**Background**

Toolrooms and inspection rooms check heights and scribe layout lines on workpieces that stand on a surface plate. They need a hand-operated digital height gauge with a scriber. The user lowers the scriber to the plate, sets zero, raises it to the feature and reads the height. For scribing, one hand holds the base and pushes the gauge along the plate.

**Goals**

- Measure from 0 to 300 mm, starting with the scriber on the plate.
- Show steps of 0.01 mm, with an error of at most 0.03 mm at 20 °C.
- Cover the range in at most 12 turns of the coarse control. A fine control moves the scriber at most 7 mm a turn.
- Need at most 5 N at the fingers to move the scriber by either control.
- Stay at the set height when the hand lets go.
- When locked, hold 50 N along the travel without slipping.
- Not rock on its guide under a measuring contact of 5 N at the scriber's point.
- Keep count at up to 300 mm/s.
- Run for 3,500 hours on one cell, which the user changes without opening the housing.
- Send readings by cable to a recorder.

**Constraints**

- Volume: 3,000 a year.
- Height: at most 530 mm.
- Base: at most 150 x 80 mm, so that one hand can hold it.
- Mass: 3 to 5 kg, heavy enough to stand steadily and light enough to carry.
- Scribers: must accept the common 9 x 9 mm shank.
- Scribing drag: up to 10 N at the point, with a hand on the base.
- Environment: workshop, 10 to 30 °C, with oil film and fine chips.

## Design

## What the scriber does to the frame

The scriber has to reach out beside the frame. Its point stands 97.5 mm from the main guide, so the measuring contact puts 5 x 97.5 = 490 N mm into that guide. Scribing adds 10 N sideways. The allowed error is 0.03 mm, so bending and gear play matter more than strength.

## Choosing the layout

| Question | Chosen | Alternative, and why it loses |
|---|---|---|
| Guide | two 15 mm columns, 33 mm apart, tied at the top | One 15 mm column tilts 490 x 346 / (210,000 x 2,485) = 0.00032 rad at full height, or 0.03 mm at the point. A 23 mm column is stiff enough, but 0.05 mm of play in a key at its surface lets the point swing 0.4 mm. |
| Measuring | steel rack, pinions and a small rotary capacitive sensor | A linear printed scale avoids gear errors, but its electrodes lie open to oil and chips; a rotary sensor sits inside the housing. |
| Feed | one wheel with a second, slower grip on it | One control at 7 mm a turn needs 43 turns for 300 mm. |
| Holding height | sprung friction pad | A counterweight balances the slider, but adds mass and leaves the guide's play. |

The columns share the work. The main one guides the slider and carries the measured rack. The second keeps the slider from swinging and carries the driven rack, so feed force does not load the measuring teeth.

The height adds up to 475 mm: base 45, foot ring 2, spare travel 5.5, slider with bushes 81, stroke 309.5, rubber buffer 2 and strut 30.

## A slider without rock

The main bushes are relieved over the rack, so the column lies on two lands about 46° either side of it. A bronze pad presses from the opposite side. Its spring gives 13.6 N/mm x 2.1 mm = 29 N.

The worst case is pushing the scriber up against an underside. The bushes reach 37.5 mm above the pad, so the preload resists 29 x 37.5 = 1,090 N mm. The contact applies 490 N mm. The second rack also lifts the weight and overcomes the drag, which adds up to (5 + 6 + 10.5) x 26.5 = 570 N mm, or 1,060 N mm together.

Pad and lands together carry about 70 N. At a friction coefficient of 0.15 that gives 10.5 N of drag, against an estimated slider weight of 6 N. A set screw under the jaw adjusts it. As 1,060 against 1,090 N mm leaves less than a spring's usual tolerance, it must go in half a turn further than the model shows: 0.5 x 13.6 = 6.8 N more preload gives 1,340 against 1,130 N mm, for 2.9 N at the wheel's rim.

The second column runs with 0.05 mm play, so the bushes do not fight each other. The point can swing 0.05 x 97.5 / 33 = 0.15 mm sideways, which does not change the height.

## Two speeds on one wheel

A 20-tooth, module 0.5 pinion moves the slider 31.4 mm a turn, or 300 mm in 9.6 turns. The 82 mm wheel turns it.

A grip on the wheel carries a 17-tooth pinion. Pulled out 3 mm, it enters a fixed 82-tooth gear and walks round it. The reduction is 1 + 82/17 = 5.8, so one turn of the grip moves the slider 5.4 mm. A ball detent keeps the grip in or out.

## Locking

A lever turns an M5 x 0.5 screw, which presses a non-rotating brass pad on the second column. With 0.3 N m and an effective friction radius of about 1 mm, the pad force is about 300 N. Two oily faces at 0.1 then hold about 60 N. The lever's arm leans forward to pass the strut at the top of the stroke.

## Taking play out of the reading

Rack and pinion have about 0.1 mm of free play, over three times the allowed error. Two 18-tooth pinions therefore run on the measured rack. Their 45-tooth gears drive one 18-tooth centre pinion, and a torsion spring of about 5 N mm turns one gear against the other.

The rotor turns once in 11.3 mm. Its six lobes give a cycle of 0.6π = 1.885 mm, which the processor divides. Turned shoulders set the 0.3 mm gap between rotor and stator. The sensor's cable is tied to the lower gear plate, so a pull on it does not reach the stator.

## Pieces and processes at 3,000 a year

| Pieces | Material | Process, and what it asks |
|---|---|---|
| Base | cast iron | sand-cast, bored, sole relieved and lapped; draft and grinding stock |
| Columns | alloy steel 42CrMo4 | turned, rack cut, ground, hard-chromed; room for 10 µm of plating |
| Slider, strut | aluminium A380 | die-cast, then bored; even walls, draft |
| Lock lever | zinc | die-cast, chromed |
| Bushes, friction pad | phosphor bronze | turned |
| Drive shaft, rack and centre pinions | stainless steel 420 | turned, hobbed, hardened, journals ground |
| Jaw | stainless steel 420 | milled, hardened, ground |
| Lock screw, stop pin, fine shaft, foot rings; clamp | stainless steel 303 | turned; clamp milled and broached |
| Scriber, thumb screw | steel C45 | milled, hardened and ground; turned |
| Scriber tip | tungsten carbide | sintered, brazed, ground with the scriber |
| Hub, pillars, gears, fine pinion, collet, other small turned pieces | brass C360 | turned, teeth hobbed |
| Gear plates, clamp shoe | brass C260 | laser-cut; plate bearings reamed, shoe bent |
| Cover, wheel, bezel, keys, cell cap | ABS | injection-moulded; draft, even walls |
| Fixed gear; grip | PBT-GF30; acetal | injection-moulded |
| Strut cap; window; buffers | ABS; PC; NBR | die-cut |
| Key mat; data plug | silicone; NBR | rubber-moulded |
| Springs; cell contacts | spring steel; phosphor bronze | wound or bent |
| Main board, stator, rotor | FR4 | etched; main board and stator populated |

Bought parts are the standard screws and pins, detent ball, spring clip, LCD, elastomer strips, SR44 cell, and the ribbon, plugs and tie of the sensor lead.

## Building it in line

1. Bond and screw the columns into the base, racks facing inward.
2. Bond the bushes into the slider and lower it on, so that they cure on the columns.
3. Fit the friction pad, buffers and strut, checking free travel, then the drive shaft.
4. Build the gear train with its spring held wound by a setting pin. Mesh it with the rack, screw it down and draw the pin.
5. Fit rotor, stator and lead, then the display unit.
6. Fit wheel, lock, jaw, clamp and scriber. Calibrate on gauge blocks.

## Verdict on the brief

| Target | Verdict |
|---|---|
| 0 to 300 mm from the plate | met: 309.5 mm stroke |
| 0.01 mm steps, 0.03 mm error | to be tested; rack pitch errors enter the reading directly, so an error budget must first set the rack's tolerance |
| 12 turns; 7 mm a turn | met: 9.6 turns; 5.4 mm |
| 5 N at the fingers | met: with 24.1 N at the slider after the set screw's extra half turn, 2.9 N at the rim and 2.6 N at the grip, before gear losses |
| Stays at height | to be tested; at friction 0.1 only 7 N, or 8.6 N after the set screw's extra half turn, holds about 6 N |
| Locked, 50 N | to be tested; about 60 N expected |
| No rock at 5 N | to be tested; at friction 0.15, 1,060 against 1,090 N mm leaves too little margin, so the preload must rise as above; the columns bend as well, which is still to be worked out |
| Count at 300 mm/s | to be tested; the sensor then gives 159 cycles/s |
| 3,500 h, cell change | life to be tested: 160 mAh / 0.045 mA = 3,560 h at the estimated current, which must come down to leave room for self-discharge; cell change met by a front cap |
| Readings by cable | to be tested; the port is there |
| Height, base | met: 475 mm of 530; 133 x 72 mm of 150 x 80 |
| 3 to 5 kg | met: 3.9 kg |
| 9 x 9 mm shank | met: 9.2 mm clamp opening |
| 10 N drag, hand on base | to be tested; without the hand it tips at full height, as 10 x 300 = 3,000 N mm exceeds even 38 N x the base's full 72 mm |
| Oil and chips, 10 to 30 °C | to be tested; the racks are open and need wiping; a trial with chips must settle whether the slider gets wipers, which the model lacks |

Other trade-offs and open points remain:

- The fine grip is small, so its fingertip path for 0.01 mm is about the same as at the wheel's rim. The gain is a twist between two fingers.
- The lock's stop pin must come out before the cover does.
- The data socket has a Mini-B shape but does not speak USB. A charger's lead still fits, and its 5 V could drive current into the SR44 cell until it leaks or bursts; before release, the contact that carries 5 V in USB must therefore be left unconnected on the main board, which leaves four for the recorder. The model still has that contact connected.
- The processor's program is still to be written.

design.py (build123d, millimetres) builds the pieces and their assembly, and ends with product, the parts list, where each made piece names the folder of its shop programs. Its other words: bodies: what moves as one, the first standing still; joins: how the copies of a body hold; joints: a tree, each at 0 in the pose drawn; after: joints that move first; flexible: thin and springy; stops: copies that meet at the end of a range; couples: gears, screws, belts and cables; followers: pushed along until they touch; springs: their two ends; order: each copy with the way it comes from, and how far; show: about six seconds of the product at work; along: threaded on before the wire is fixed; yearly: how many are made in a year; spec: the ratings, loads, sizes and flows of such a product; aside: pushed off its place meanwhile; harnesses: wires and cables with their ends, holds and runs, cut to length. Part 1 of 2:

FILE: design.py
"""Digital double-column height gauge, 0 to 300 mm."""
from math import acos, atan2, cos, degrees, pi, radians, sin, tan

from build123d import *


PLAY, BOND, TIGHT, KNURL = 0.03, 0.05, 0.03, 0.08  # off a running shaft; off a bonded one; on a pressed one; on a knurl
EDGE, DRAFT = 0.2, 1

# Frame. The main column stands on the origin.
HEIGHT, READING = 475, 107.67
SPAN, COLUMN_D, SPIGOT_D = 33, 15, 12
COLUMNS = [(0, 0), (SPAN, 0)]
BASE_H, BASE_EDGE, NOSE, TAIL_Y, RELIEF_H = 45, 1.5, -13.5, -12, 1
BASE_ROWS = [  # z, y at the nose, inner knee, outer knee, x of the tail, y of the back
    (11, -26.5, (-4, -33.5), (16, -50), 119.5, 22),
    (14, -22.5, (0, -26), (23, -45), 115, 19),
    (18, -16.5, (4, -18.5), (31, -38.5), 110.5, 15.5),
    (25, -13, (6, -15), (33.5, -35), 108, 13.5),
    (32, -15, (5.5, -17), (33, -36.5), 109.5, 15.5),
    (37.5, -20.5, (4, -23), (31.5, -41.5), 113.5, 20)]
CHEEK = [(NOSE, 0), (20, 0), (8, 19.5), (NOSE, 19.5)]  # ends the rear finger groove
RELIEF = [(-3, 12), (-3, -20), (21, -39), (104, -39), (104, 12)]  # leaves a land round the sole
SEAT_DEPTH, BOLT_Z, BOLT_HOLE, BOLT_BORE = 22, 15, 6.6, 11  # each column stands on the floor of its seat
PIN_D, PIN_L, PIN_OUT, SLIP = 2, 6, 2, 0.02  # locating pins, and the play of a hole that slips over a pin
FOOT_PIN = -5.5  # opposite the rack, which it turns to face the pinions
FOOT_PINS = [(FOOT_PIN, 0, BASE_H - SEAT_DEPTH), (SPAN - FOOT_PIN, 0, BASE_H - SEAT_DEPTH)]
RING_D, RING_H = 18, 2
BUFFER_D, BUFFER_BORE, BUFFER_H = 20.6, 14.5, 2  # a steel-rule die needs a rim of 3
STRUT_W, STRUT_H, STRUT_WALL, SLEEVE_D, SLEEVE_H, STRUT_CAP_T = 29.5, 30, 2.5, 16.5, 20, 1
STRUT_CAP_W, STRUT_CAP_Z = STRUT_W - 3.4, STRUT_H - 1.3
STRUT_Z = HEIGHT - STRUT_H
STRUT_SCREWS = [(x, z) for x, _ in COLUMNS for z in (6, 14)]
FOOT_L, HEAD_L, COLUMN_TAP = SEAT_DEPTH + RING_H, 20, 14  # the ends in base and strut
COLUMN_Z = BASE_H + RING_H
COLUMN_L = STRUT_Z - COLUMN_Z
COLUMN_BARE = COLUMN_D - 0.04  # hard chrome takes up half of this play
COLUMN = [(COLUMN_BARE, FOOT_L + COLUMN_L), (SPIGOT_D - 0.02, HEAD_L)]  # turned pieces: (diameter, length)
RACK_M, RACK_FLAT, RACK_FROM, RACK_GAPS, RACK_BACKLASH, BACKLASH = 0.5, 7, 26, 223, 0.08, 0.03
RACK_PITCH, RACK_LINE, RACK_ROOT = pi * RACK_M, RACK_FLAT - RACK_M, RACK_FLAT - 2.25 * RACK_M

# Slider and all on it: x to the right, y up, z toward the user, from the main column's axis.
DROP = 91.5  # from the slider's middle to the scriber's face
SLIDER_Z = READING + DROP
COVER_W, COVER_H, COVER_X, COVER_R, WALL, GAP = 100.5, 63, 27, 3, 2, 0.25
FRONT, BACK, SWEEP_X, SWEEP_R = 28, -14, 36, 55
RIM, BACK_WALL, POCKET_W, POCKET_H, CAST_STOCK = 15, 3, 90.5, 50.5, 0.7
FLOOR = BACK + BACK_WALL
SEAT_Y, BOSS_Y, BOSS_D, BUSH_D, BUSH_L = 31.5, 19, 23, 18, 12
COLLAR_D, UPPER_COLLAR, LOWER_COLLAR = 21, 10.5, 7.5
VEE_D, VEE_X = 14, 0.75  # relieves the main bushes over the rack: the column lies on two lands, as in a vee
STEADY_BORE = COLUMN_D + 0.03  # the second column only keeps the slider from swinging
COVER_SCREWS = [(x, y) for x in (-15.5, 57) for y in (-24.5, 24.5)]
WELL_D, WELL_FLOOR = 4.8, RIM - 3
PAD_Y, PAD_L = -3, 38  # the jaw's seat
SHUT_OFF = 3  # lean of the sides of the cover's slots, where its mould shuts steel on steel
HOLLOW = 0.25  # friction pad and lock pad are hollowed to the column
PAD_Z = COLUMN_BARE / 2 - HOLLOW
FRICTION_Y, FRICTION_PAD, FRICTION_TAP = 4.5, [(4.9, 4)], 8.5
FRICTION_SPRING = dict(wire=0.8, outer=4.7, active_coils=5, free_length=9.1, fitted_length=7)
FRICTION_Z = PAD_Z + FRICTION_PAD[0][1]
BRIDGE_X, BRIDGE, BRIDGE_CORE = -14.5, (10, 18), (6.5, 12)  # carries the pad and the jaw screw; cored from behind

# Lock: z runs outward from the second column's axis.
LOCK_TURN, LOCK_Y, LOCK_D, LOCK_PITCH, LOCK_SWING, LOCK_GAP = 24, 37, 5, 0.5, 100, 0.1
LOCK_PAD = [(4.4, 1.25), (2, 2)]  # it stands still while the screw turns on its spigot
LOCK_SCREW, LOCK_THREAD, LOCK_FLATS, LOCK_FLAT_L = [(LOCK_D, 7.7), (6, 3)], 6.6, 5, 3
LUG_W, LUG_REACH, LUG_BLANK = 8, 13.3, 27.6  # carries the thread behind the lever
LOCK_SCREW_Z = PAD_Z + LOCK_PAD[0][1] + LOCK_GAP
LEVER_Z = LOCK_SCREW_Z + LOCK_SCREW[0][1]
LEVER_H, LEVER_D, LEVER_L, LEVER_TIP, LEVER_T, LEVER_ANGLE = 6.5, 9, 15.5, 3, 3.5, 162
LEVER_TILT = 30  # the arm leans toward the user, and so passes in front of the strut
STOP_PIN, STOP_AT, STOP_SEAT, STOP_SLOT = [(3, 6), (4.5, 6.8)], (-7.6, 18.5), 28.5, 1
STOP_NECK = (2.3, 1.5)  # thread relief

DRIVE_TEETH, DRIVE_W, SHAFT_D, SHAFT_FLAT = 20, 6.5, 6, 2.5
DRIVE_AT = (SPAN - RACK_LINE - RACK_M * DRIVE_TEETH / 2, 2)
BEARING_D, BEARING_IN, BEARING_OUT, FLANGE_D = 9, 10.5, 7, 12
BEARING = [(BEARING_D - BOND, BEARING_IN), (FLANGE_D, BEARING_OUT)]
HUB_D, HUB_SCREW_Z, SHAFT_END = 12, 10.5, 21
HUB = [(HUB_D + KNURL, 7), (14, 7)]
WHEEL_D, WHEEL_W, WHEEL_WALL, WHEEL_Z, FLUTES = 82, 10, 2.5, 14.1, 80
FINE_M, FIXED_TEETH, FINE_TEETH, FINE_W, FINE_Z, PULL, FINE_D = 0.6, 82, 17, 2.5, 0.6, 3, 3
POINTING = 0.9
FIXED_DISH, FIXED_Z, FIXED_T = 30, 3.6, 2
FIXED_SCREWS = [(0, -10), (0, 10)]
FIXED_GATE, GATE_ROOM, GATE_SINK = 9, 4, 0.8  # the radius at which the gear is gated, and the pocket that takes the gate's vestige
CRANK = FINE_M * (FIXED_TEETH + FINE_TEETH) / 2
GUIDE_SEAT, GUIDE_D, CAVITY_D, CAVITY_L = 9, 12, 6.5, 9.5
GUIDE = [(GUIDE_SEAT + KNURL, 8), (GUIDE_D, 14)]
GUIDE_Z = FINE_Z + FINE_W + PULL
CLIP_Z, CLIP_D, CLIP_W = 6.3, 2.3, 0.7  # groove for DIN 6799 2.3
GRIP_D, GRIP_SKIRT, GRIP_END, GRIP_GROOVE = 16, 13.5, 6, 12.8
GRIP_Z = GUIDE_Z + GUIDE[0][1] + GUIDE[1][1]
DETENT_Z, DETENT_HOLE, DETENT_FLOOR, BALL_D = 18, 2.1, 2.3, 2
# The ball holds the grip pushed in or pulled out; left between the two, the grip is drawn home by the spring as it turns.
RETURN_SPRING = dict(wire=0.25, outer=4.2, active_coils=8, free_length=11.8, fitted_length=8)
DETENT_SPRING = dict(wire=0.25, outer=1.9, active_coils=4, free_length=3.5, fitted_length=2.4)
DRIVE_SHAFT = [(RACK_M * (DRIVE_TEETH + 2), DRIVE_W), (SHAFT_D - PLAY, BEARING_IN + SHAFT_END)]
FINE_PINION, FINE_SEAT = [(FINE_M * (FINE_TEETH + 2), FINE_W)], 2.5
FINE_SHAFT = [(FINE_SEAT + KNURL, FINE_W), (FINE_D - PLAY, GRIP_Z - FINE_Z - FINE_W), (FINE_SEAT + KNURL, GRIP_END)]

# Sensor
PINION_TEETH, TRAIN_M, GEAR_TEETH, CENTRE_TEETH, TRAIN_ANGLE = 18, 0.4, 45, 18, 125
TRAIN = TRAIN_M * (GEAR_TEETH + CENTRE_TEETH) / 2
PINION_X = RACK_LINE + RACK_M * PINION_TEETH / 2
PINIONS = [(PINION_X, side * TRAIN * sin(radians(TRAIN_ANGLE))) for side in (1, -1)]
CENTRE = (PINION_X - TRAIN * cos(radians(TRAIN_ANGLE)), 0)
PLATE_Z, PLATE_T, PLATE_H, PLATE_GAP, FLOAT = 8, 1.5, 32, 5, 0.1
LOWER_PLATE, UPPER_PLATE, STATOR = (-16, 52), (-7, 34), (-7, 44)  # left and right ends
POSTS = [(x, y) for x in (-12, 48) for y in (-9, 9)]
PLATE_SCREWS, PLATE_PINS = POSTS[::3], POSTS[1:3]
PIN_SLOT = 3  # the pin beside the rack places the lower plate; the far one, in a slot this long, only keeps it from turning
PILLARS = [(-3, 0), (30, -12), (30, 12)]
JOURNAL_D, ARBOR_D, PIVOT_D, PILLAR_D = 4, 3, 2, 4
GEAR_Z, GEAR_T, ARBOR_L, PINION_W = PLATE_Z + PLATE_T + FLOAT, 2, 2.7, 4
UPPER_Z = PLATE_Z + PLATE_T + PLATE_GAP
RACK_PINION = [(RACK_M * (PINION_TEETH + 2), PINION_W), (6, PLATE_Z - PINION_W / 2 - FLOAT),
               (JOURNAL_D - PLAY, PLATE_T + GEAR_T + 3 * FLOAT), (ARBOR_D + 0.02, ARBOR_L), (PIVOT_D - PLAY, PLATE_T + FLOAT)]
LOOSE_GEAR = [(TRAIN_M * (GEAR_TEETH + 2), GEAR_T)]
FAST_GEAR = LOOSE_GEAR + [(7, ARBOR_L + FLOAT)]
COLLET, SETTING_D, SETTING_AT = [(5.5, 1.8), (14, 0.9)], 1, (-5.5, 0)  # the setting holes of collet and gear meet when the spring is wound
WIRE_D, WIRE_R, WIRE_ARC, WIRE_PITCH, WIRE_BEND, WIRE_LEG, WIRE_HOLE = 0.4, 4.2, 990, 0.45, 0.6, 0.6, 0.7
WIND_UP = 80  # four teeth of the rack pinion: 5 N mm, against 0.8 for the rotor's drag
WIRE_Z, WIRE_H = GEAR_T + 0.3, WIRE_PITCH * WIRE_ARC / 360
CARRIER, CARRIER_Z, CARRIER_SCREW_Z = [(6, 1.2), (9, 3.6)], UPPER_Z + PLATE_T + 2 * FLOAT, 3
CENTRE_PINION = [(PIVOT_D - PLAY, PLATE_T), (TRAIN_M * (CENTRE_TEETH + 2), PLATE_GAP / 2), (4, PLATE_GAP / 2 - FLOAT),  # pivot, teeth, end stop
                 (ARBOR_D - PLAY, CARRIER_Z - UPPER_Z + FLOAT), (PIVOT_D - PLAY, 4.6)]  # journal, and the carrier's seat on its shoulder
THRUST_SPRING = dict(wire=0.25, outer=4.8, active_coils=3, free_length=5.3, fitted_length=PLATE_GAP / 2)  # 0.4 N against end float
ROTOR_D, SENSOR_T, SENSOR_GAP = 28, 0.8, 0.3
LOBES, PICK_UP, DRIVEN = 6, (5.7, 8.1), (9.2, 13.7)  # electrical cycles in a turn; radii of the two electrode tracks
# One cycle is 0.6 pi mm of travel: the processor keeps this scale in its flash, where it is trimmed on gauge blocks.
ROTOR_Z = CARRIER_Z + CARRIER[0][1] - SENSOR_T  # its copper side lies on the carrier's shoulder, so that turned lengths alone set the gap
STATOR_Z = ROTOR_Z + SENSOR_T + SENSOR_GAP
PILLAR = [(PILLAR_D + TIGHT, PLATE_T), (6, PLATE_GAP), (PILLAR_D + TIGHT, STATOR_Z - UPPER_Z)]

# Display unit
INSIDE = FRONT - WALL
SCREEN, BEZEL, SIGHT, BEZEL_T = (14.3, 6), (62, 32), (56, 22), 1
WINDOW, WINDOW_T = (58.5, 25), 0.8
LCD_W, LCD_H, GLASS_T, ZEBRA_W, ZEBRA_SQUEEZE = 61, 30, 1.1, 2, 0.5
ZEBRAS = [(SCREEN[0], SCREEN[1] + side * (LCD_H - ZEBRA_W) / 2) for side in (-1, 1)]
BIG_KEY, SMALL_KEY, KEY_H, KEY_FLANGE, KEY_TRAVEL = 7.5, 5.5, 3, 1, 0.6
KEYS = [(x, y, d) for y, d in ((14.5, BIG_KEY), (1.5, BIG_KEY), (-9.5, SMALL_KEY)) for x in (52, 66)]
MAT_AT, MAT, MAT_T, MAT_PEGS, PLUNGER_D = (59, 2.5), (24, 34), 1, [(59, 8), (59, -4.5)], 3.2
BOARD, BOARD_Z, BOARD_T, SENSOR_SOCKET = (93, 55), 22.4, 1, (59, 8)
BOARD_SCREWS = [(-2, 24), (32, 24), (68, 24), (-2, -12), (21, -12), (59, -17.5)]
CELL_AT, CELL_D, CELL_H, CELL_Z = (39.3, -21.5), 11.6, 5.4, 23.4  # IEC SR44
CAP_D, CAP_T, CAP_Z, CAP_THREAD, CAP_PITCH, CAP_SKIRT = 15.5, 1.7, 28.5, 14, 0.75, 2.5
CRADLE_D, CRADLE_Z, CRADLE_TOP, CRADLE_LEAD, CRADLE_END = CELL_D + 0.2, 23.7, 25.7, 0.5, 4.3  # centres the cell
PROBE_AT = (-11.7, -20.5)
SCOOP = [(14, -21.5, FRONT), (-2, -33.5, FRONT), (7, -33.5, FRONT - 3.3)]
RIB_PITCH, RIBS = 1.6, 20
RIB_CUT = [(-24, 15), (-22.3, 15), (-22.1, 26.5), (-21, 27.6), (-19, 27.6), (-19, 29), (-24, 29)]
PORT_Y, PORT_Z, PORT = -20, 19.4, (11.5, 9)  # takes the 10.6 x 8.5 body of a five-way Mini-B plug
MINUS_CONTACT = dict(flats=[4, 11.4], bends=[3.5], radius=1, t=0.3, width=3)
PLUS_CONTACT, PLUS_ARM = dict(flats=[3.6, 1.9], bends=[120], radius=0.8, t=0.4, width=4), (12.5, 1.5)
MINUS_AT = (CELL_AT[0] - 15.5, CELL_AT[1])
PLUS_AT = (CELL_AT[0] - 13, CELL_AT[1] + CELL_D / 2 + 3.75)
CONTACT_FEET = [(PLUS_AT[0], PLUS_AT[1] - 1.5), (MINUS_AT[0] + 2, MINUS_AT[1])]

# Sensor lead: seven-core AWG30 rainbow ribbon, crimped pin to pin between two JST SH plugs (SHR-07V-S, SSH-003T-P0.2)
SENSOR_NETS = ["VAMP", "SIGNAL", "GND", "PH2", "PH1", "PH4", "PH3"]  # the ribbon keeps the amplified signal between two quiet cores
CORE_COLOURS, CORE_D, CORE_AMPS = ["red", "brown", "black", "white", "grey", "violet", "blue"], 0.7, 0.00001
TONGUE_L, TONGUE_W, TIE_X, TIE_NECK, TIE_NOTCH = 7, 9.5, 55, 5.5, 3.5  # on the lower plate, for a cable tie 2.5 wide
TIE_Z, PLUG_AXIS = PLATE_Z + PLATE_T + CORE_D / 2, 1.5  # the ribbon's middle on the tongue, and off the board at a plug
TAIL_L, SLACK_L = 12, 78  # free lengths from the tie to the stator's plug, and to the main board's
TAIL_BENDS = [(STATOR[1] + 4, 0, STATOR_Z - PLUG_AXIS), (LOWER_PLATE[1], 0, TIE_Z)]
# Past the tie the ribbon is folded upward, and its slack lies in an S behind the keys, clear of column, screws and bosses
FOLD_X, SLACK_TOP, SLACK_FOOT, SLACK_Z = 62.5, 16.5, -13.5, 15
SLACK_BENDS = [(FOLD_X, 0, TIE_Z), (FOLD_X, SLACK_TOP, TIE_Z), (FOLD_X, SLACK_TOP, SLACK_Z),
               (SENSOR_SOCKET[0], SLACK_FOOT, SLACK_Z), (SENSOR_SOCKET[0], SLACK_FOOT, BOARD_Z - BOARD_T - PLUG_AXIS)]

# Jaw and scriber: the metric 9 x 9 shank
SHANK, JAW_W, JAW_X, JAW_END, JAW_TOP, JAW_Y = 9, 10, -24, -62, 16.5, -59
JAW_SCREW_Y, JAW_BORE, JAW_BORE_L = -2, 7.4, 6
DOWELS, DOWEL_D = (-17.5, 11.5), 3
CLAMP_X, CLAMP_L, CLAMP_W, CLAMP_H, CLAMP_FLOOR, OPENING = -44.5, 19, 13, 29, 2.2, (9.2, 23)
SHOE = dict(flats=[5.4, CLAMP_L - 1.4, 5.4], bends=[90, 90], radius=0.8, t=0.8, width=8.8)
THUMB_SCREW = [(3, 11.5), (12, 6)]
TAIL_X, NECK_X, NECK_W, FOOT_H, POINT_X, BEVEL = -17.5, -64.5, 10, 11.5, -97.5, 33
TIP_L, TIP_T, TIP_PROUD, NECK_R = 9, 2.5, 1.2, 0.5

RISE = STRUT_Z - BUFFER_H - SLIDER_Z - SEAT_Y - UPPER_COLLAR
FEED = RACK_PITCH * DRIVE_TEETH / 360  # mm a degree of the wheel
UP, DOWN = (Align.CENTER, Align.CENTER, Align.MIN), (Align.CENTER, Align.CENTER, Align.MAX)
CUT = Mode.SUBTRACT


def polar(r, angle):
    return r * cos(radians(angle)), r * sin(radians(angle))


def length(steps):
    return sum(l for _, l in steps)


def flank(steps, start=0, edge=EDGE):
    """The (radius, z) corners of a stepped round piece, its outer edges chamfered."""
    radii, z, points = [0, *(d / 2 for d, _ in steps), 0], start, []
    for before, r, after, (_, l) in zip(radii, radii[1:], radii[2:], steps):
        points += [(r - edge, z), (r, z + edge)] if r - before > edge else [(r, z)]
        z += l
        points += [(r, z - edge), (r - edge, z)] if r - after > edge else [(r, z)]
    return points


def section(points, plane=Plane.XZ):
    with BuildSketch(plane) as sketch:
        with BuildLine():
            Polyline(points, close=True)
        make_face()
    return sketch.sketch


def stepped(steps, start=0, edge=EDGE):
    return section([(0, start), *flank(steps, start, edge), (0, start + length(steps))])


def teeth(module, count, backlash=BACKLASH):
    """A 20 degree involute wheel, one tooth on +x."""
    pitch, pressure = module * count / 2, radians(20)
    base, root, tip = pitch * cos(pressure), pitch - 1.25 * module, pitch + module
    half = lambda r: degrees((pi * module / 2 - backlash) / (2 * pitch) + tan(pressure) - pressure - tan(acos(base / r)) + acos(base / r))
    low, out = max(base, root), tip + 0.1 * module
    foot = half(low) * (1.15 if low > root else 1)
    with BuildSketch() as sketch:
        with BuildLine():
            for at in (360 * k / count for k in range(count)):
                for side in (-1, 1):
                    ThreePointArc([polar(r, at + side * half(r)) for r in (low, pitch, out)])
                    if low > root:
                        Line(polar(root, at + side * foot), polar(low, at + side * half(low)))
                Line(polar(out, at - half(out)), polar(out, at + half(out)))
                Line(polar(root, at + foot), polar(root, at + 360 / count - foot))
        make_face()
    return sketch.sketch


def strip(flats, bends, radius, t, width):
    """Bent strip: the first flat lies on z = 0 along +x, and a positive bend folds up."""
    with BuildPart() as part:
        with BuildLine(Plane.XZ):
            run = Line((0, t / 2), (flats[0], t / 2))
            for angle, flat in zip(bends, flats[1:]):
                arc = JernArc(run @ 1, run % 1, radius + t / 2, angle)
                run = Line(arc @ 1, arc @ 1 + (arc % 1) * flat)
        with BuildSketch(Plane.YZ):
            Rectangle(width, t, align=(Align.CENTER, Align.MIN))
        sweep()
    return part.part


def sleeve(steps, bore, start=0, edge=EDGE):
    with BuildPart() as part:
        revolve(stepped(steps, start, edge), Axis.Z)
        Hole(bore / 2)
    return part.part


def ring(outer, bore, height):
    with BuildPart() as part:
        Cylinder(outer / 2, height, align=UP)
        Hole(bore / 2)
    return part.part


def posts(places, d, top, foot, draft=DRAFT):
    """Drafted round posts, d across at their free end."""
    grown = d / 2 + abs(top - foot) * tan(radians(draft))
    with BuildPart() as part, Locations([(x, y, min(top, foot)) for x, y in places]):
        Cone(*((grown, d / 2) if top > foot else (d / 2, grown)), abs(top - foot), align=UP)
    return part.part


# ---------------------------------------------------------------- frame
def base_outline(z, nose_y, inner, outer, tail, back, stock):
    front_r, back_r, nose = TAIL_Y - outer[1], back - TAIL_Y, NOSE - stock
    nose_y += stock * (nose_y - inner[1]) / (inner[0] - NOSE)
    with BuildSketch(Plane.XY.offset(z)) as sketch:
        with BuildLine():
            Polyline((tail - back_r, back), (nose, back), (nose, nose_y))
            FilletPolyline((nose, nose_y), inner, outer, (tail - front_r, outer[1]), radius=6)
            RadiusArc((tail - front_r, outer[1]), (tail, TAIL_Y), -front_r)
            RadiusArc((tail, TAIL_Y), (tail - back_r, back), -back_r)
        make_face()
    return sketch.sketch


def base_body(stock=0):
    """Foot, finger groove and top; stock lies on the sole, the top and the nose."""
    rows = [base_outline(*row, stock) for row in BASE_ROWS]
    low, high = BASE_ROWS[0][0], BASE_ROWS[-1][0]
    with BuildPart() as part:
        loft(rows)
        extrude(rows[0], low + stock, dir=(0, 0, -1))
        extrude(rows[-1], BASE_H - high + stock, dir=(0, 0, 1))
        extrude(section([(x - stock * (x == NOSE), y) for x, y in CHEEK], Plane.XY), high + 1, dir=(0, 0, 1))
    return part.part


def sole_relief():
    with BuildSketch() as sketch:
        Polygon(RELIEF, align=None)
        fillet(sketch.vertices().group_by(Axis.X)[-1], 24)
        fillet(sketch.vertices().filter_by_position(Axis.X, NOSE, SPAN), 11)
    return sketch.sketch


def make_base():
    with BuildPart() as part:
        add(base_body())
        fillet(part.edges().group_by(Axis.Z)[-1], BASE_EDGE)
        extrude(sole_relief(), RELIEF_H, mode=CUT)
        with Locations(COLUMNS):
            Hole(BOLT_HOLE / 2)
            Cylinder(BOLT_BORE / 2, BOLT_Z, align=UP, mode=CUT)
            with Locations((0, 0, BASE_H)):
                Hole(COLUMN_D / 2, SEAT_DEPTH)
        with Locations(FOOT_PINS):
            Hole(PIN_D / 2, PIN_L - PIN_OUT + 1)
    return part.part


def half_gap(x):
    return RACK_PITCH / 4 + RACK_BACKLASH / 2 + (x - RACK_LINE) * tan(radians(20))


def make_column():
    """The ends of the rack's teeth are broken 0.2 on the mill"""
    out = RACK_FLAT + 0.2
    with BuildPart() as part:
        revolve(stepped(COLUMN, -FOOT_L, 0.4), Axis.Z)
        split(bisect_by=Plane.YZ.offset(RACK_FLAT), keep=Keep.BOTTOM)
        with BuildSketch(Plane.XZ), Locations([(0, RACK_FROM + k * RACK_PITCH) for k in range(RACK_GAPS)]):
            Polygon([(x, side * half_gap(x)) for x, side in ((RACK_ROOT, -1), (out, -1), (out, 1), (RACK_ROOT, 1))], align=None)
        extrude(amount=COLUMN_D / 2, both=True, mode=CUT)
        with Locations((0, 0, -FOOT_L)):  # M6
            Hole(3, COLUMN_TAP)
            Hole(2.5, COLUMN_TAP + 3)
            with Locations((FOOT_PIN, 0)):
                Hole((PIN_D + SLIP) / 2, PIN_OUT + 1)
    return part.part


def make_foot_ring():
    return sleeve([(RING_D, RING_H)], STEADY_BORE)


def make_buffer():
    return ring(BUFFER_D, BUFFER_BORE, BUFFER_H)


def strut_body():
    rib = [(x, SPIGOT_D / 2 + 4) for x, _ in COLUMNS]
    with BuildPart() as part:
        with BuildSketch(Plane.XY.offset(STRUT_H)), Locations((SPAN / 2, 0)):
            SlotCenterToCenter(SPAN, STRUT_W)
        extrude(amount=-STRUT_H, taper=DRAFT)
        fillet(part.edges().group_by(Axis.Z)[0], 0.8)
        with BuildSketch(Plane.XY.offset(STRUT_H)), Locations((SPAN / 2, 0)):  # cored out under the cap
            SlotCenterToCenter(SPAN, STRUT_W - 2 * STRUT_WALL)
        extrude(amount=STRUT_WALL - STRUT_H, taper=1.5, mode=CUT)
        with BuildSketch(Plane.XY.offset(STRUT_CAP_Z)), Locations((SPAN / 2, 0)):
            SlotCenterToCenter(SPAN, STRUT_CAP_W + 0.3)
        extrude(amount=STRUT_H, mode=CUT)
        add(posts(COLUMNS, SLEEVE_D, SLEEVE_H, 1))
        with BuildSketch(Plane.XY.offset(1)), Locations(rib):
            Rectangle(7.5, 7)
        extrude(amount=SLEEVE_H - 1, taper=2)
    return part.part


def make_strut():
    with BuildPart() as part:
        add(strut_body())
        with Locations(COLUMNS):
            Hole(SPIGOT_D / 2)
        with Locations([Location((x, 0, z), (-90, 0, 0)) for x, z in STRUT_SCREWS]):
            Cylinder(2, STRUT_W, align=UP, mode=CUT)
    return part.part


def make_strut_cap():
    with BuildPart() as part:
        with BuildSketch():
            SlotCenterToCenter(SPAN, STRUT_CAP_W)
        extrude(amount=STRUT_CAP_T)
    return part.part


# ---------------------------------------------------------------- slider
def housing(inset, top):
    """The drafted box of the cover, or one that nests in it."""
    with BuildPart() as part:
        with BuildSketch(Plane.XY.offset(BACK)), Locations((COVER_X, 0)):
            Rectangle(COVER_W - 2 * inset, COVER_H - 2 * inset)
        extrude(amount=top - BACK, taper=DRAFT)
        fillet(part.edges().group_by(Axis.Z)[1], max(COVER_R - inset, 1))
    return part.part


def behind(inset=0):
    """All that lies behind the housing's back, which sweeps forward on the right."""
    r, z = SWEEP_R - inset, BACK + inset
    with BuildPart() as part:
        with BuildSketch(Plane.XZ):
            with BuildLine():
                arc = JernArc((SWEEP_X, z), (1, 0), r, 55)
                Polyline(arc @ 1, (150, (arc @ 1).Y), (150, -80), (-80, -80), (-80, z), arc @ 0)
            make_face()
        extrude(amount=COVER_H, both=True)
    return part.part


def arches(d, back, lean=DRAFT):
    """A round top about each column, with drafted legs toward the back."""
    x, y = polar(d / 2, lean)
    foot = x + (y - back) * tan(radians(lean))
    with BuildSketch() as sketch, Locations(COLUMNS):
        Circle(d / 2)
        Polygon((-foot, back), (foot, back), (x, y), (-x, y), align=None)
    return sketch.sketch


def collar_seats(grow, reach):
    """The raised seats of the four collars, which fill slots in the cover."""
    with BuildPart() as part:
        with BuildSketch(Plane.XZ.offset(reach)):
            add(arches(COLLAR_D + 2 * grow, BACK, SHUT_OFF))
        extrude(amount=POCKET_H / 2 + 2 - reach)
        mirror(about=Plane.XZ)
    return part.part


def jaw_pad(grow, reach):
    with BuildPart() as part:
        with BuildSketch(Plane.XY.offset(BACK)), Locations((reach, PAD_Y)):
            Rectangle(COVER_X - POCKET_W / 2 - 0.5 - reach, PAD_L + 2 * grow, align=(Align.MIN, Align.CENTER))
        extrude(amount=SHANK / 2 + grow - BACK, taper=DRAFT)
        with BuildSketch(Plane.YZ), Locations((PAD_Y, BACK)):
            Trapezoid(PAD_L + 2 * grow, RIM - BACK, 90 - SHUT_OFF, align=(Align.CENTER, Align.MIN))
        extrude(amount=-COVER_W, mode=Mode.INTERSECT)
    return part.part


def slider_body():
    """The die casting: a tray, open to the front, with stock on the collar seats, the jaw pad and the sensor's posts."""
    with BuildPart() as pocket:
        with BuildSketch(Plane.XY.offset(RIM)):
            with Locations((COVER_X, 0)):
                Rectangle(POCKET_W, POCKET_H)
            with Locations(COVER_SCREWS):
                Rectangle(9, 9, mode=CUT)
        extrude(amount=BACK - RIM, taper=1.5)
        fillet(pocket.edges().group_by(Axis.Z)[1], 1.5)
        add(behind(BACK_WALL), mode=CUT)
    with BuildPart() as part:
        add(housing(WALL + GAP, RIM))
        add(pocket.part, mode=CUT)
        with BuildSketch(Plane.XZ.offset(BOSS_Y).rotated((1.5, 0, 0))):
            add(arches(BOSS_D, FLOOR - 1))
        mirror(extrude(amount=POCKET_H / 2 - BOSS_Y + 1, dir=(0, -1, 0)), Plane.XZ)
        add(collar_seats(0, SEAT_Y + CAST_STOCK))
        add(jaw_pad(0, JAW_X - CAST_STOCK))
        add(posts(POSTS, 5.2, PLATE_Z + CAST_STOCK, FLOOR - 1, 2))
        with BuildSketch(Plane.XY.offset(SHANK / 2)), Locations((BRIDGE_X, 0)):
            Rectangle(*BRIDGE)
        extrude(amount=FLOOR - 1 - SHANK / 2, taper=-1.5)
        with BuildSketch(Plane.XY.offset(BACK)), Locations((BRIDGE_X - 1, 0)):
            RectangleRounded(*BRIDGE_CORE, 1.5)
        extrude(amount=-BACK - SHANK / 2 - 0.5, taper=3, mode=CUT)
        with BuildSketch(Plane.XY.offset(STOP.position.Z + 4)), Locations((STOP.position.X + 2.5, POCKET_H / 2)):  # carries the stop pin
            SlotCenterToCenter(5, 5.5)
        extrude(amount=FLOOR - 5 - STOP.position.Z, taper=-DRAFT)
        with BuildSketch(Plane.XY.offset(FLOOR)), Locations(DRIVE_AT):
            Circle(BEARING_D / 2 + 2.5)
            SlotCenterToCenter(2 * FIXED_SCREWS[1][1], 6, rotation=90)
        extrude(amount=3, taper=3)
        add(behind(), mode=CUT)
        add(posts(COVER_SCREWS, WELL_D, WELL_FLOOR, BACK), mode=CUT)
        gates = [(DRIVE_AT[0] + side * FIXED_GATE, DRIVE_AT[1]) for side in (-1, 1)]  # the fixed gear seats either way round
        add(posts(gates, GATE_ROOM, BACK + GATE_SINK, BACK, 20), mode=CUT)
    return part.part


def make_slider():
    with BuildPart() as part:
        add(slider_body())
        with Locations((JAW_X, 0)):
            Box(2 * COVER_W, 2 * SEAT_Y, COVER_H, align=(Align.MIN, Align.CENTER, Align.CENTER), mode=Mode.INTERSECT)
        with Locations(Plane.XZ), Locations(COLUMNS):
            Hole(BUSH_D / 2)
        with Locations(DRIVE_AT):
            Hole(BEARING_D / 2)
            with Locations(FIXED_SCREWS):
                Hole(1.25)
        with Locations(COVER_SCREWS):
            Hole(1.25)
        with Locations(Plane.XY.offset(PLATE_Z)):
            with Locations(POSTS):
                Cylinder(3, 1, align=UP, mode=CUT)
            with Locations(PLATE_SCREWS):
                Hole(1.25, 6.5)
                Hole(2.05 / 2, 8)
            with Locations(PLATE_PINS):
                Hole(PIN_D / 2, PIN_L - PIN_OUT + 1)
        with Locations(FRICTION), Locations((0, 0, -JAW_X)):  # M6
            Hole(3, FRICTION_TAP)
            Hole(2.5, -JAW_X)
        with Locations(Plane.YZ.offset(JAW_X)):
            with Locations((JAW_SCREW_Y, 0)):
                Hole(2, 9.5)
                Hole(3.3 / 2, 11)
            with Locations([(y, 0) for y in DOWELS]):
                Hole(DOWEL_D / 2, 8)
        with Locations(STOP):
            Hole(STOP_PIN[0][0] / 2, 8)
            Cylinder(2.5, 1, align=UP, mode=CUT)
    return part.part


def bush_steps(collar, d=COLLAR_D):
    return [(BUSH_D - BOND, BUSH_L), (d, collar)]


def main_bush(collar):
    with BuildPart() as part:
        add(sleeve(bush_steps(collar), COLUMN_D, -BUSH_L, 0.5))
        with Locations((VEE_X, 0)):
            Hole(VEE_D / 2)
    return part.part


def make_lower_bush():
    return main_bush(LOWER_COLLAR)


def make_upper_bush():
    return main_bush(UPPER_COLLAR)


def make_steady_bush():
    return sleeve(bush_steps(LOWER_COLLAR), STEADY_BORE, -BUSH_L, 0.5)


def lock_collar():
    with BuildSketch() as sketch:
        Circle(COLLAR_D / 2)
        Rectangle(LUG_W, LUG_REACH, align=(Align.CENTER, Align.MAX))
        fillet(sketch.vertices().group_by(Axis.Y)[1], 3.2)
        fillet(sketch.vertices().group_by(Axis.Y)[0], 1)
    return sketch.sketch


def make_lock_bush():
    with BuildPart() as part:
        add(sleeve(bush_steps(UPPER_COLLAR, LUG_BLANK), STEADY_BORE, -BUSH_L, 0.5))
        extrude(lock_collar(), BUSH_L, both=True, mode=Mode.INTERSECT)
        with Locations(Location((0, 0, LOCK_Y - SEAT_Y), (90, 0, 0))):
            Cylinder(LOCK_D / 2, COLLAR_D, align=UP, mode=CUT)
    return part.part


def pad(steps):
    with BuildPart() as part:
        revolve(stepped(steps, edge=0.1), Axis.Z)
        with Locations((0, 0, HOLLOW - COLUMN_D / 2)):
            Cylinder(COLUMN_D / 2, COLUMN_D, rotation=(90, 0, 0), mode=CUT)
    return part.part


def make_friction_pad():
    return pad(FRICTION_PAD)


def make_friction_spring():
    return coil(**FRICTION_SPRING)


def make_lock_pad():
    return pad(LOCK_PAD)


def make_lock_screw():
    with BuildPart() as part:
        add(sleeve(LOCK_SCREW, 2.05))
        with Locations((0, 0, length(LOCK_SCREW))):
            Hole(1.25, 5)
        with BuildSketch(Plane.XY.offset(length(LOCK_SCREW))):  # the lever is set on this hexagon in steps of 60 degrees
            Circle(LOCK_D)
            RegularPolygon(LOCK_FLATS / 2, 6, major_radius=False, mode=CUT)
        extrude(amount=-LOCK_FLAT_L, mode=CUT)
    return part.part


LEVER_ARM = Pos(LEVER_D / 2, 0) * Rot(0, -LEVER_TILT, 0) * Pos(-LEVER_D / 2, 0)  # its underside rises from the hub's rim


def make_lock_lever():
    reach = LEVER_D / 2 + (LEVER_L - LEVER_D / 2) / cos(radians(LEVER_TILT))
    lean = degrees(acos((LEVER_D - LEVER_TIP) / 2 / reach))
    (x0, y0), (x1, y1) = polar(LEVER_D / 2 - 0.3, lean), polar(LEVER_TIP / 2, lean)
    with BuildPart() as part:
        with BuildSketch(LEVER_ARM):
            with BuildLine():
                sides = Polyline((reach + x1, y1), (x0, y0), (x0, -y0), (reach + x1, -y1))
                TangentArc(sides @ 1, sides @ 0, tangent=sides % 1)
            make_face()
        extrude(amount=LEVER_T, taper=DRAFT)
        fillet(part.edges().group_by(LEVER_ARM.z_axis)[-1], 1)
        split(bisect_by=Plane.XY)
        with BuildPart():
            add(posts([(0, 0)], LEVER_D - 0.3, LEVER_H, 0))
            fillet(edges().sort_by(Axis.Z)[-1], 0.8)
        with BuildSketch():  # socket for the screw's hexagon
            RegularPolygon((LOCK_FLATS + 0.15) / 2, 6, major_radius=False)
        extrude(amount=LOCK_FLAT_L, mode=CUT)
        with Locations((0, 0, LEVER_H)):
            CounterBoreHole(1.4, 2.5, 2.5)
    return part.part


def make_stop_pin():
    with BuildPart() as part:
        revolve(stepped(STOP_PIN, -STOP_PIN[0][1]), Axis.Z)
        with Locations((0, 0, -STOP_NECK[1])):
            add(ring(4, *STOP_NECK), mode=CUT)
        with Locations((0, 0, STOP_PIN[1][1])):
            Box(6, STOP_SLOT, STOP_SLOT, align=DOWN, mode=CUT)
    return part.part


# ---------------------------------------------------------------- feed
def pinion(steps, module, count):
    """A stepped blank with teeth cut in its largest step."""
    with BuildPart() as part:
        revolve(stepped(steps), Axis.Z)
        extrude(teeth(module, count), length(steps), dir=(0, 0, 1), mode=Mode.INTERSECT)
    return part.part


def pointing(count):
    """A vee along each gap of a fine-feed gear's face: the pointed teeth find their mesh by themselves."""
    with BuildPart() as vee:
        with BuildSketch():
            SlotCenterToCenter(4 * FINE_M, 2 * POINTING)
        extrude(amount=0.15 - POINTING, taper=45)
    with BuildPart() as part, PolarLocations(FINE_M * (count + 2) / 2, count, 180 / count):
        add(vee.part)
    return part.part


def make_drive_bearing():
    return sleeve(BEARING, SHAFT_D, -BEARING_IN)


def make_drive_shaft():
    with BuildPart() as part:
        add(pinion(DRIVE_SHAFT, RACK_M, DRIVE_TEETH))
        with Locations((-SHAFT_FLAT - 1, 0, length(DRIVE_SHAFT))):
            Box(2, SHAFT_D, HUB[1][1], align=DOWN, mode=CUT)
    return part.part


def make_fixed_gear():
    with BuildPart() as part:
        with BuildSketch(Plane.XY.offset(FIXED_Z)):
            add(teeth(FINE_M, FIXED_TEETH, 0.1))
            Circle(FINE_M * (FIXED_TEETH + 2) / 2, mode=Mode.INTERSECT)
        extrude(amount=FIXED_T)
        with Locations(Location((0, 0, FIXED_Z), (180, 0, 0))):
            add(pointing(FIXED_TEETH), mode=CUT)
        add(posts([(0, 0)], FIXED_DISH, 0, FIXED_Z, 10))
        add(posts([(0, 0)], FIXED_DISH - 2 * FIXED_T, FIXED_T, FIXED_Z + FIXED_T, 10), mode=CUT)
        Hole(FLANGE_D / 2 + 0.06)
        with Locations(FIXED_SCREWS):
            Hole(1.4)
    return part.part


def make_wheel_hub():
    with BuildPart() as part:
        add(sleeve(HUB, SHAFT_D))
        with Locations(Location((0, 0, HUB_SCREW_Z), (0, -90, 0))):
            Cylinder(1.5, HUB_D, align=UP, mode=CUT)
    return part.part


def make_handwheel():
    r, lean = WHEEL_D / 2, WHEEL_W * tan(radians(DRAFT))
    with BuildPart() as part:
        Cone(r, r - lean, WHEEL_W, align=DOWN)
        fillet(part.edges().sort_by(Axis.Z)[-1], 2)
        with BuildPart(mode=CUT):
            add(posts([(0, 0)], WHEEL_D - 2 * WHEEL_WALL - 1, -WHEEL_WALL, -WHEEL_W))
            fillet(edges().sort_by(Axis.Z)[-1], WHEEL_WALL / 2)
        with PolarLocations(r + 0.2, FLUTES, start_angle=180 / FLUTES):
            Cone(0.9, 0.9 + 2 * lean, WHEEL_W, align=DOWN, mode=CUT)
        for at, bore in (((0, 0), HUB_D), ((CRANK, 0), GUIDE_SEAT)):
            add(posts([at], bore + 4, -HUB[0][1], -1))
            with Locations(at):
                Hole(bore / 2)
    return part.part


def make_grip_guide():
    with BuildPart() as part:
        add(sleeve(GUIDE, FINE_D))
        Hole(CAVITY_D / 2, CAVITY_L)
        with Locations(Location((DETENT_FLOOR, 0, DETENT_Z), (0, 90, 0))):
            Cylinder(DETENT_HOLE / 2, GUIDE_D, align=UP, mode=CUT)
    return part.part


def make_fine_pinion():
    with BuildPart() as part:
        add(pinion(FINE_PINION, FINE_M, FINE_TEETH))
        with Locations((0, 0, FINE_W)):
            add(pointing(FINE_TEETH), mode=CUT)
        Hole(FINE_SEAT / 2)
    return part.part


def make_fine_shaft():
    with BuildPart() as part:
        revolve(stepped(FINE_SHAFT), Axis.Z)
        with Locations((0, 0, CLIP_Z)):
            add(ring(FINE_D + 1, CLIP_D, CLIP_W), mode=CUT)
    return part.part


def make_grip():
    bore, ball = GUIDE_D / 2 + 0.1, DETENT_Z - length(GUIDE)
    with BuildPart() as part:
        add(posts([(0, 0)], GRIP_D, GRIP_END, -GRIP_SKIRT))
        fillet(part.edges().sort_by(Axis.Z)[-1], 1)
        add(posts([(0, 0)], 2 * bore, 0, -GRIP_SKIRT, 0.5), mode=CUT)
        chamfer(part.edges().group_by(Axis.Z)[0].sort_by(SortBy.LENGTH)[0], 0.6)
        for z in (ball, ball - PULL):  # their 45 degree flanks keep the grip in coarse and in fine feed
            groove = [(bore, z - 0.72), (GRIP_GROOVE / 2, z - 0.42), (GRIP_GROOVE / 2, z + 0.42), (bore, z + 0.72)]
            revolve(section(groove), Axis.Z, mode=CUT)
        revolve(section([(3.4, 2), (5.8, 2), (6, GRIP_END), (3.2, GRIP_END)]), Axis.Z, mode=CUT)
        Hole(FINE_SEAT / 2)
    return part.part


def coil(wire, outer, fitted_length, **_):
    return ring(outer, outer - 2 * wire, fitted_length)


def make_return_spring():
    return coil(**RETURN_SPRING)


def make_detent_spring():
    return coil(**DETENT_SPRING)


# ---------------------------------------------------------------- sensor
LOWER_HOLES = [(PILLAR_D, PILLARS), (JOURNAL_D, PINIONS), (PIVOT_D, [CENTRE]), (PIN_D + SLIP, PLATE_PINS[:1])]  # reamed
UPPER_HOLES = [(PILLAR_D, PILLARS), (PIVOT_D, PINIONS), (ARBOR_D, [CENTRE])]


def plate(ends, t, holes):
    with BuildPart() as part:
        with BuildSketch(), Locations((sum(ends) / 2, 0)):
            RectangleRounded(ends[1] - ends[0], PLATE_H, 4)
        extrude(amount=t)
        for d, places in holes:
            with Locations(places):
                Hole(d / 2)
    return part.part


def pin_slot():
    """It points at the other pin, so that the distance of the two is free to scatter."""
    way = Vector(PLATE_PINS[1]) - Vector(PLATE_PINS[0])
    with BuildSketch() as sketch, Locations(PLATE_PINS[1]):
        SlotOverall(PIN_SLOT, PIN_D + SLIP, rotation=degrees(atan2(way.Y, way.X)))
    return sketch.sketch


def tongued_plate(holes=()):
    """The sensor lead is tied in the notches of the tongue, so that no pull on it reaches the stator."""
    with BuildPart() as part:
        add(plate(LOWER_PLATE, PLATE_T, [*holes, (2.9, PLATE_SCREWS)]))
        with BuildSketch():
            with Locations((LOWER_PLATE[1], 0)):
                RectangleRounded(2 * TONGUE_L, TONGUE_W, 1)
            with Locations((TIE_X, 0)), GridLocations(0, TIE_NECK + TIE_NOTCH, 1, 2):
                RectangleRounded(TIE_NOTCH, TIE_NOTCH, 0.5, mode=CUT)
        extrude(amount=PLATE_T)
    return part.part


def make_lower_plate():
    with BuildPart() as part:
        add(tongued_plate(LOWER_HOLES))
        extrude(pin_slot(), PLATE_T, mode=CUT)
    return part.part


def make_upper_plate():
    return plate(UPPER_PLATE, PLATE_T, UPPER_HOLES + SETTING_WINDOW)


def make_pillar():
    with BuildPart() as part:
        revolve(stepped(PILLAR), Axis.Z)
        with Locations((0, 0, length(PILLAR))):
            Hole(1, 5)
            Hole(0.8, 6.2)
    return part.part


def make_rack_pinion():
    return pinion(RACK_PINION, RACK_M, PINION_TEETH)


def make_centre_pinion():
    return pinion(CENTRE_PINION, TRAIN_M, CENTRE_TEETH)


def make_thrust_spring():
    return coil(**THRUST_SPRING)


def make_fast_gear():
    with BuildPart() as part:
        add(pinion(FAST_GEAR, TRAIN_M, GEAR_TEETH))
        Hole(ARBOR_D / 2)
        Hole(JOURNAL_D / 2 + 0.1, GEAR_T + FLOAT)
    return part.part


LOWER_LEG = Vector(WIRE_R, -WIRE_BEND)
UPPER_LEG = Vector(WIRE_R, WIRE_BEND).rotate(Axis.Z, WIRE_ARC)


def make_sprung_gear():
    with BuildPart() as part:
        add(pinion(LOOSE_GEAR, TRAIN_M, GEAR_TEETH))
        Hole(JOURNAL_D / 2)
        with Locations(LOWER_LEG):
            Hole(WIRE_HOLE / 2)
        with Locations(SETTING_AT):
            Hole(SETTING_D / 2)
    return part.part


def make_spring_collet():
    with BuildPart() as part:
        add(sleeve(COLLET, ARBOR_D))
        with Locations(UPPER_LEG):
            Hole(WIRE_HOLE / 2)
        with Locations(SETTING_AT):
            Hole(SETTING_D / 2)
    return part.part


def make_backlash_spring():
    """A torsion coil: one leg down in the gear, one up in the collet."""
    with BuildPart() as part:
        with BuildLine():
            turns = Helix(WIRE_PITCH, WIRE_H, WIRE_R)
            for end, way, at in ((1, 1, UPPER_LEG), (0, -1, LOWER_LEG)):
                knee = TangentArc(turns @ end, at + (0, 0, end * WIRE_H + way * WIRE_BEND), tangent=(turns % end) * way)
                leg = Line(knee @ 1, knee @ 1 + (knee % 1) * WIRE_LEG)
        with BuildSketch(Plane(leg @ 1, z_dir=leg % 1)):
            Circle(WIRE_D / 2)
        sweep()
    return part.part


def make_rotor_carrier():
    with BuildPart() as part:
        add(sleeve(CARRIER, PIVOT_D))
        with Locations(Location((0, 0, CARRIER_SCREW_Z), (0, 90, 0))):
            Cylinder(1, 6, align=UP, mode=CUT)
    return part.part


def make_rotor():
    return ring(ROTOR_D, CARRIER[0][0] + 0.1, SENSOR_T)


def make_stator():
    return plate(STATOR, SENSOR_T, [(2.2, PILLARS), (CARRIER[1][0] + 1, [CENTRE])])


# ---------------------------------------------------------------- display unit
def scoop(sink):
    return Solid.extrude(Face(Wire.make_polygon([(x, y, z - sink) for x, y, z in SCOOP])), (COVER_W, 0, 0))


def cover_room(wall):
    with BuildPart() as part:
        add(housing(wall, FRONT - wall))
        add(scoop(wall), mode=CUT)
    return part.part


def cover_slots():
    return [collar_seats(GAP, SEAT_Y + 2), jaw_pad(GAP, JAW_X - 2)]

def make_cover():
    with BuildPart() as part:
        add(housing(0, FRONT))
        fillet(part.edges().group_by(Axis.Z)[-1], 1.5)
        add(scoop(0), mode=CUT)
        for room in (cover_room(WALL), behind(), *cover_slots()):
            add(room, mode=CUT)
        with BuildPart(mode=Mode.PRIVATE) as groove:
            with BuildSketch(Plane.YZ), Locations((0, FRONT)):
                Trapezoid(RIB_PITCH / 2, FRONT - RIB_CUT[0][1] + 1, 89.4, rotation=180, align=(Align.CENTER, Align.MIN))
            extrude(amount=-COVER_W)
            extrude(section(RIB_CUT), RIB_PITCH, both=True, mode=Mode.INTERSECT)
        with Locations((0, SCREEN[1])), GridLocations(0, RIB_PITCH, 1, RIBS):  # thumb grip
            add(groove.part, mode=CUT)
        for margin, taper, mode in ((2.6, DRAFT, Mode.ADD), (0.2, -DRAFT, CUT)):  # fence round the LCD
            with BuildSketch(Plane.XY.offset(INSIDE)), Locations(SCREEN):
                Rectangle(LCD_W + margin, LCD_H + margin)
            extrude(amount=-3, taper=taper, mode=mode)
        for places, z, end in ((COVER_SCREWS, RIM, INSIDE - 0.6), (BOARD_SCREWS, BOARD_Z, INSIDE + 0.9)):  # screw bosses
            add(posts(places, 4.6, z, INSIDE + 0.5, 0.5))
            add(posts(places, 1.6, end, z, 0.5), mode=CUT)
        for at, contact in zip(CONTACT_FEET, (PLUS_CONTACT, MINUS_CONTACT)):
            add(posts([at], 2, BOARD_Z + contact["t"], INSIDE + 0.5))
        add(posts(MAT_PEGS, 3.4, BOARD_Z + MAT_T - 0.1, INSIDE))
        add(posts(MAT_PEGS, 1.9, BOARD_Z + 0.1, INSIDE))
        with Locations((*SCREEN, FRONT)):
            Box(WINDOW[0] + 0.4, WINDOW[1] + 0.4, WALL, align=DOWN, mode=CUT)
            Box(GATE_ROOM, LCD_H, WALL, align=DOWN, mode=CUT)  # clears the gate on the bezel's back, either way round
        with BuildSketch(Plane.XY.offset(FRONT)), Locations(SCREEN):
            RectangleRounded(BEZEL[0] + 0.4, BEZEL[1] + 0.4, 1.3)
        extrude(amount=-BEZEL_T, mode=CUT)
        for x, y, d in KEYS:
            with Locations((x, y, FRONT)):
                CounterSinkHole(d / 2 + 0.15, d / 2 + 1.6, WALL, 130)
        add(posts([PROBE_AT], 5, INSIDE - 1.2, INSIDE, 68))
        add(posts([PROBE_AT], 4.5, FRONT - 1.3, FRONT, 68), mode=CUT)
        add(posts([PROBE_AT], 2.5, FRONT - 0.9, FRONT - 1.3, 30))  # blank for a probe socket
        with Locations((*CELL_AT, CAP_Z)):
            Cylinder(CAP_D / 2 + 0.5, CAP_Z - CRADLE_Z, align=DOWN)
            Hole(CAP_THREAD / 2, CAP_Z - CRADLE_TOP)
        with Locations((*CELL_AT, CRADLE_TOP)):
            CounterSinkHole(CRADLE_D / 2, CRADLE_D / 2 + CRADLE_LEAD, CRADLE_TOP - BOARD_Z, 90)
        with Locations((CELL_AT[0], CELL_AT[1] + CRADLE_END, INSIDE)):  # room for the plus contact
            Box(CAP_D, 5, INSIDE - BOARD_Z, align=(Align.CENTER, Align.MIN, Align.MAX), mode=CUT)
        with Locations(STOP):
            Cylinder(STOP_PIN[1][0] / 2 + GAP, 5, align=UP, mode=CUT)
        with Locations(PORT_FACE):
            Box(*PORT, 2 * WALL + 1, mode=CUT)
    return part.part


def make_bezel():
    with BuildPart() as part:
        with BuildSketch():
            RectangleRounded(*BEZEL, 1.2)
            RectangleRounded(*SIGHT, 0.6, mode=CUT)
        extrude(amount=BEZEL_T)
    return part.part


def make_window():
    with BuildPart() as part:
        with BuildSketch():
            RectangleRounded(*WINDOW, 1)
        extrude(amount=WINDOW_T)
    return part.part


def key(d):
    with BuildPart() as part:
        add(posts([(0, 0)], d - 0.1, KEY_H, 0))
        fillet(part.edges().sort_by(Axis.Z)[-1], 0.8)
        Cylinder(d / 2 + 0.9, KEY_FLANGE, align=DOWN)
        Hole(PLUNGER_D / 2, KEY_FLANGE)
    return part.part


def make_big_key():
    return key(BIG_KEY)


def make_small_key():
    return key(SMALL_KEY)


def make_key_mat():
    """Each cone is the spring of a key; the carbon-printed foot of its plunger bridges two pads."""
    r, top = PLUNGER_D / 2, INSIDE + KEY_FLANGE - BOARD_Z
    dome = [(0, KEY_TRAVEL), (r, KEY_TRAVEL), (r, 1.7), (3.3, 0.4), (3.3, 0), (4, 0), (4, MAT_T), (3.6, MAT_T), (r, 2.5), (r, top + 0.1), (0, top + 0.1)]
    with BuildPart() as part:
        with BuildSketch():
            with Locations(MAT_AT):
                RectangleRounded(*MAT, 3)
            with Locations(MAT_PEGS):
                Circle(1, mode=CUT)
        extrude(amount=MAT_T)
        cone = revolve(section(dome), Axis.Z, mode=Mode.PRIVATE)
        with Locations([(x, y) for x, y, _ in KEYS]):
            Hole(3.8)
            add(cone)
    return part.part


def make_main_board():
    """Its parts face the rear, so that its y runs downward."""
    with BuildPart() as part:
        with BuildSketch() as outline:
            with Locations((COVER_X, 0)):
                Rectangle(*BOARD)
            with Locations(COVER_SCREWS):
                Rectangle(9, 7, mode=CUT)
            fillet(outline.vertices(), 1)
            with Locations([(x, -y) for x, y in BOARD_SCREWS]):
                Circle(1.2, mode=CUT)
        extrude(amount=BOARD_T)
    return part.part


def make_minus_contact():
    return strip(**MINUS_CONTACT)


def make_plus_contact():
    """Its arm leans back to lead the cell in; drawn free, it is bent aside 0.7 and presses on the can's side with 1.2 N."""
    with BuildPart() as part:
        add(strip(**PLUS_CONTACT))
        corner = part.vertices().group_by(Axis.Z)[-1].sort_by(Axis.Y)[-1]
        with Locations(Pos(corner) * Rot(0, 90 - PLUS_CONTACT["bends"][0], 0)):
            Box(PLUS_CONTACT["t"], *PLUS_ARM, align=(Align.MAX, Align.MIN, Align.MAX))
    return part.part


def make_cell_cap():
    with BuildPart() as part:
        Cylinder(CAP_D / 2, CAP_T, align=UP)
        fillet(part.edges().sort_by(Axis.Z)[-1], 0.6)
        Cylinder(CAP_THREAD / 2, CAP_SKIRT, align=DOWN)
        add(posts([(0, 0)], CELL_D + 0.15, CELL_Z + CELL_H - CAP_Z, -CAP_SKIRT), mode=CUT)
        chamfer(part.edges().group_by(Axis.Z)[0].sort_by(SortBy.LENGTH)[0], 0.3)
        with Locations((0, 0, CAP_T)), GridLocations(0, 1.6, 1, 3):
            Box(4.5, 0.7, 0.4, align=DOWN, mode=CUT)
    return part.part


def make_data_plug():
    with BuildPart() as part:
        with BuildSketch():
            RectangleRounded(PORT[0] + 4.5, PORT[1] + 2, 1.5)
        extrude(amount=1.2)
        Box(PORT[0] + 0.4, PORT[1] + 0.4, WALL, align=DOWN)
    return part.part


# ---------------------------------------------------------------- jaw and scriber
def jaw_outline(stock=0):
    """The origin is the corner between the seat and the underside, which carry the stock."""
    reach, top = JAW_END - JAW_X, JAW_TOP - JAW_Y
    with BuildSketch() as sketch:
        Polygon((stock, -stock), (stock, top), (-JAW_W, top), (-JAW_W, JAW_W), (reach, JAW_W), (reach, -stock), align=None)
        fillet(sketch.vertices().sort_by_distance((0, top))[0], 3)
        fillet(sketch.vertices().sort_by_distance((-JAW_W, JAW_W))[0], 1.6)
    return sketch.sketch


def make_jaw():
    with BuildPart() as part:
        extrude(jaw_outline(), SHANK / 2, both=True)
        with Locations(Location((-JAW_W, JAW_SCREW_Y - JAW_Y, 0), (0, -90, 0))):
            CounterBoreHole(2.25, JAW_BORE / 2, JAW_BORE_L)
        with Locations([Location((0, y - JAW_Y, 0), (0, 90, 0)) for y in DOWELS]):
            Hole((DOWEL_D + SLIP) / 2, 5)
    return part.part
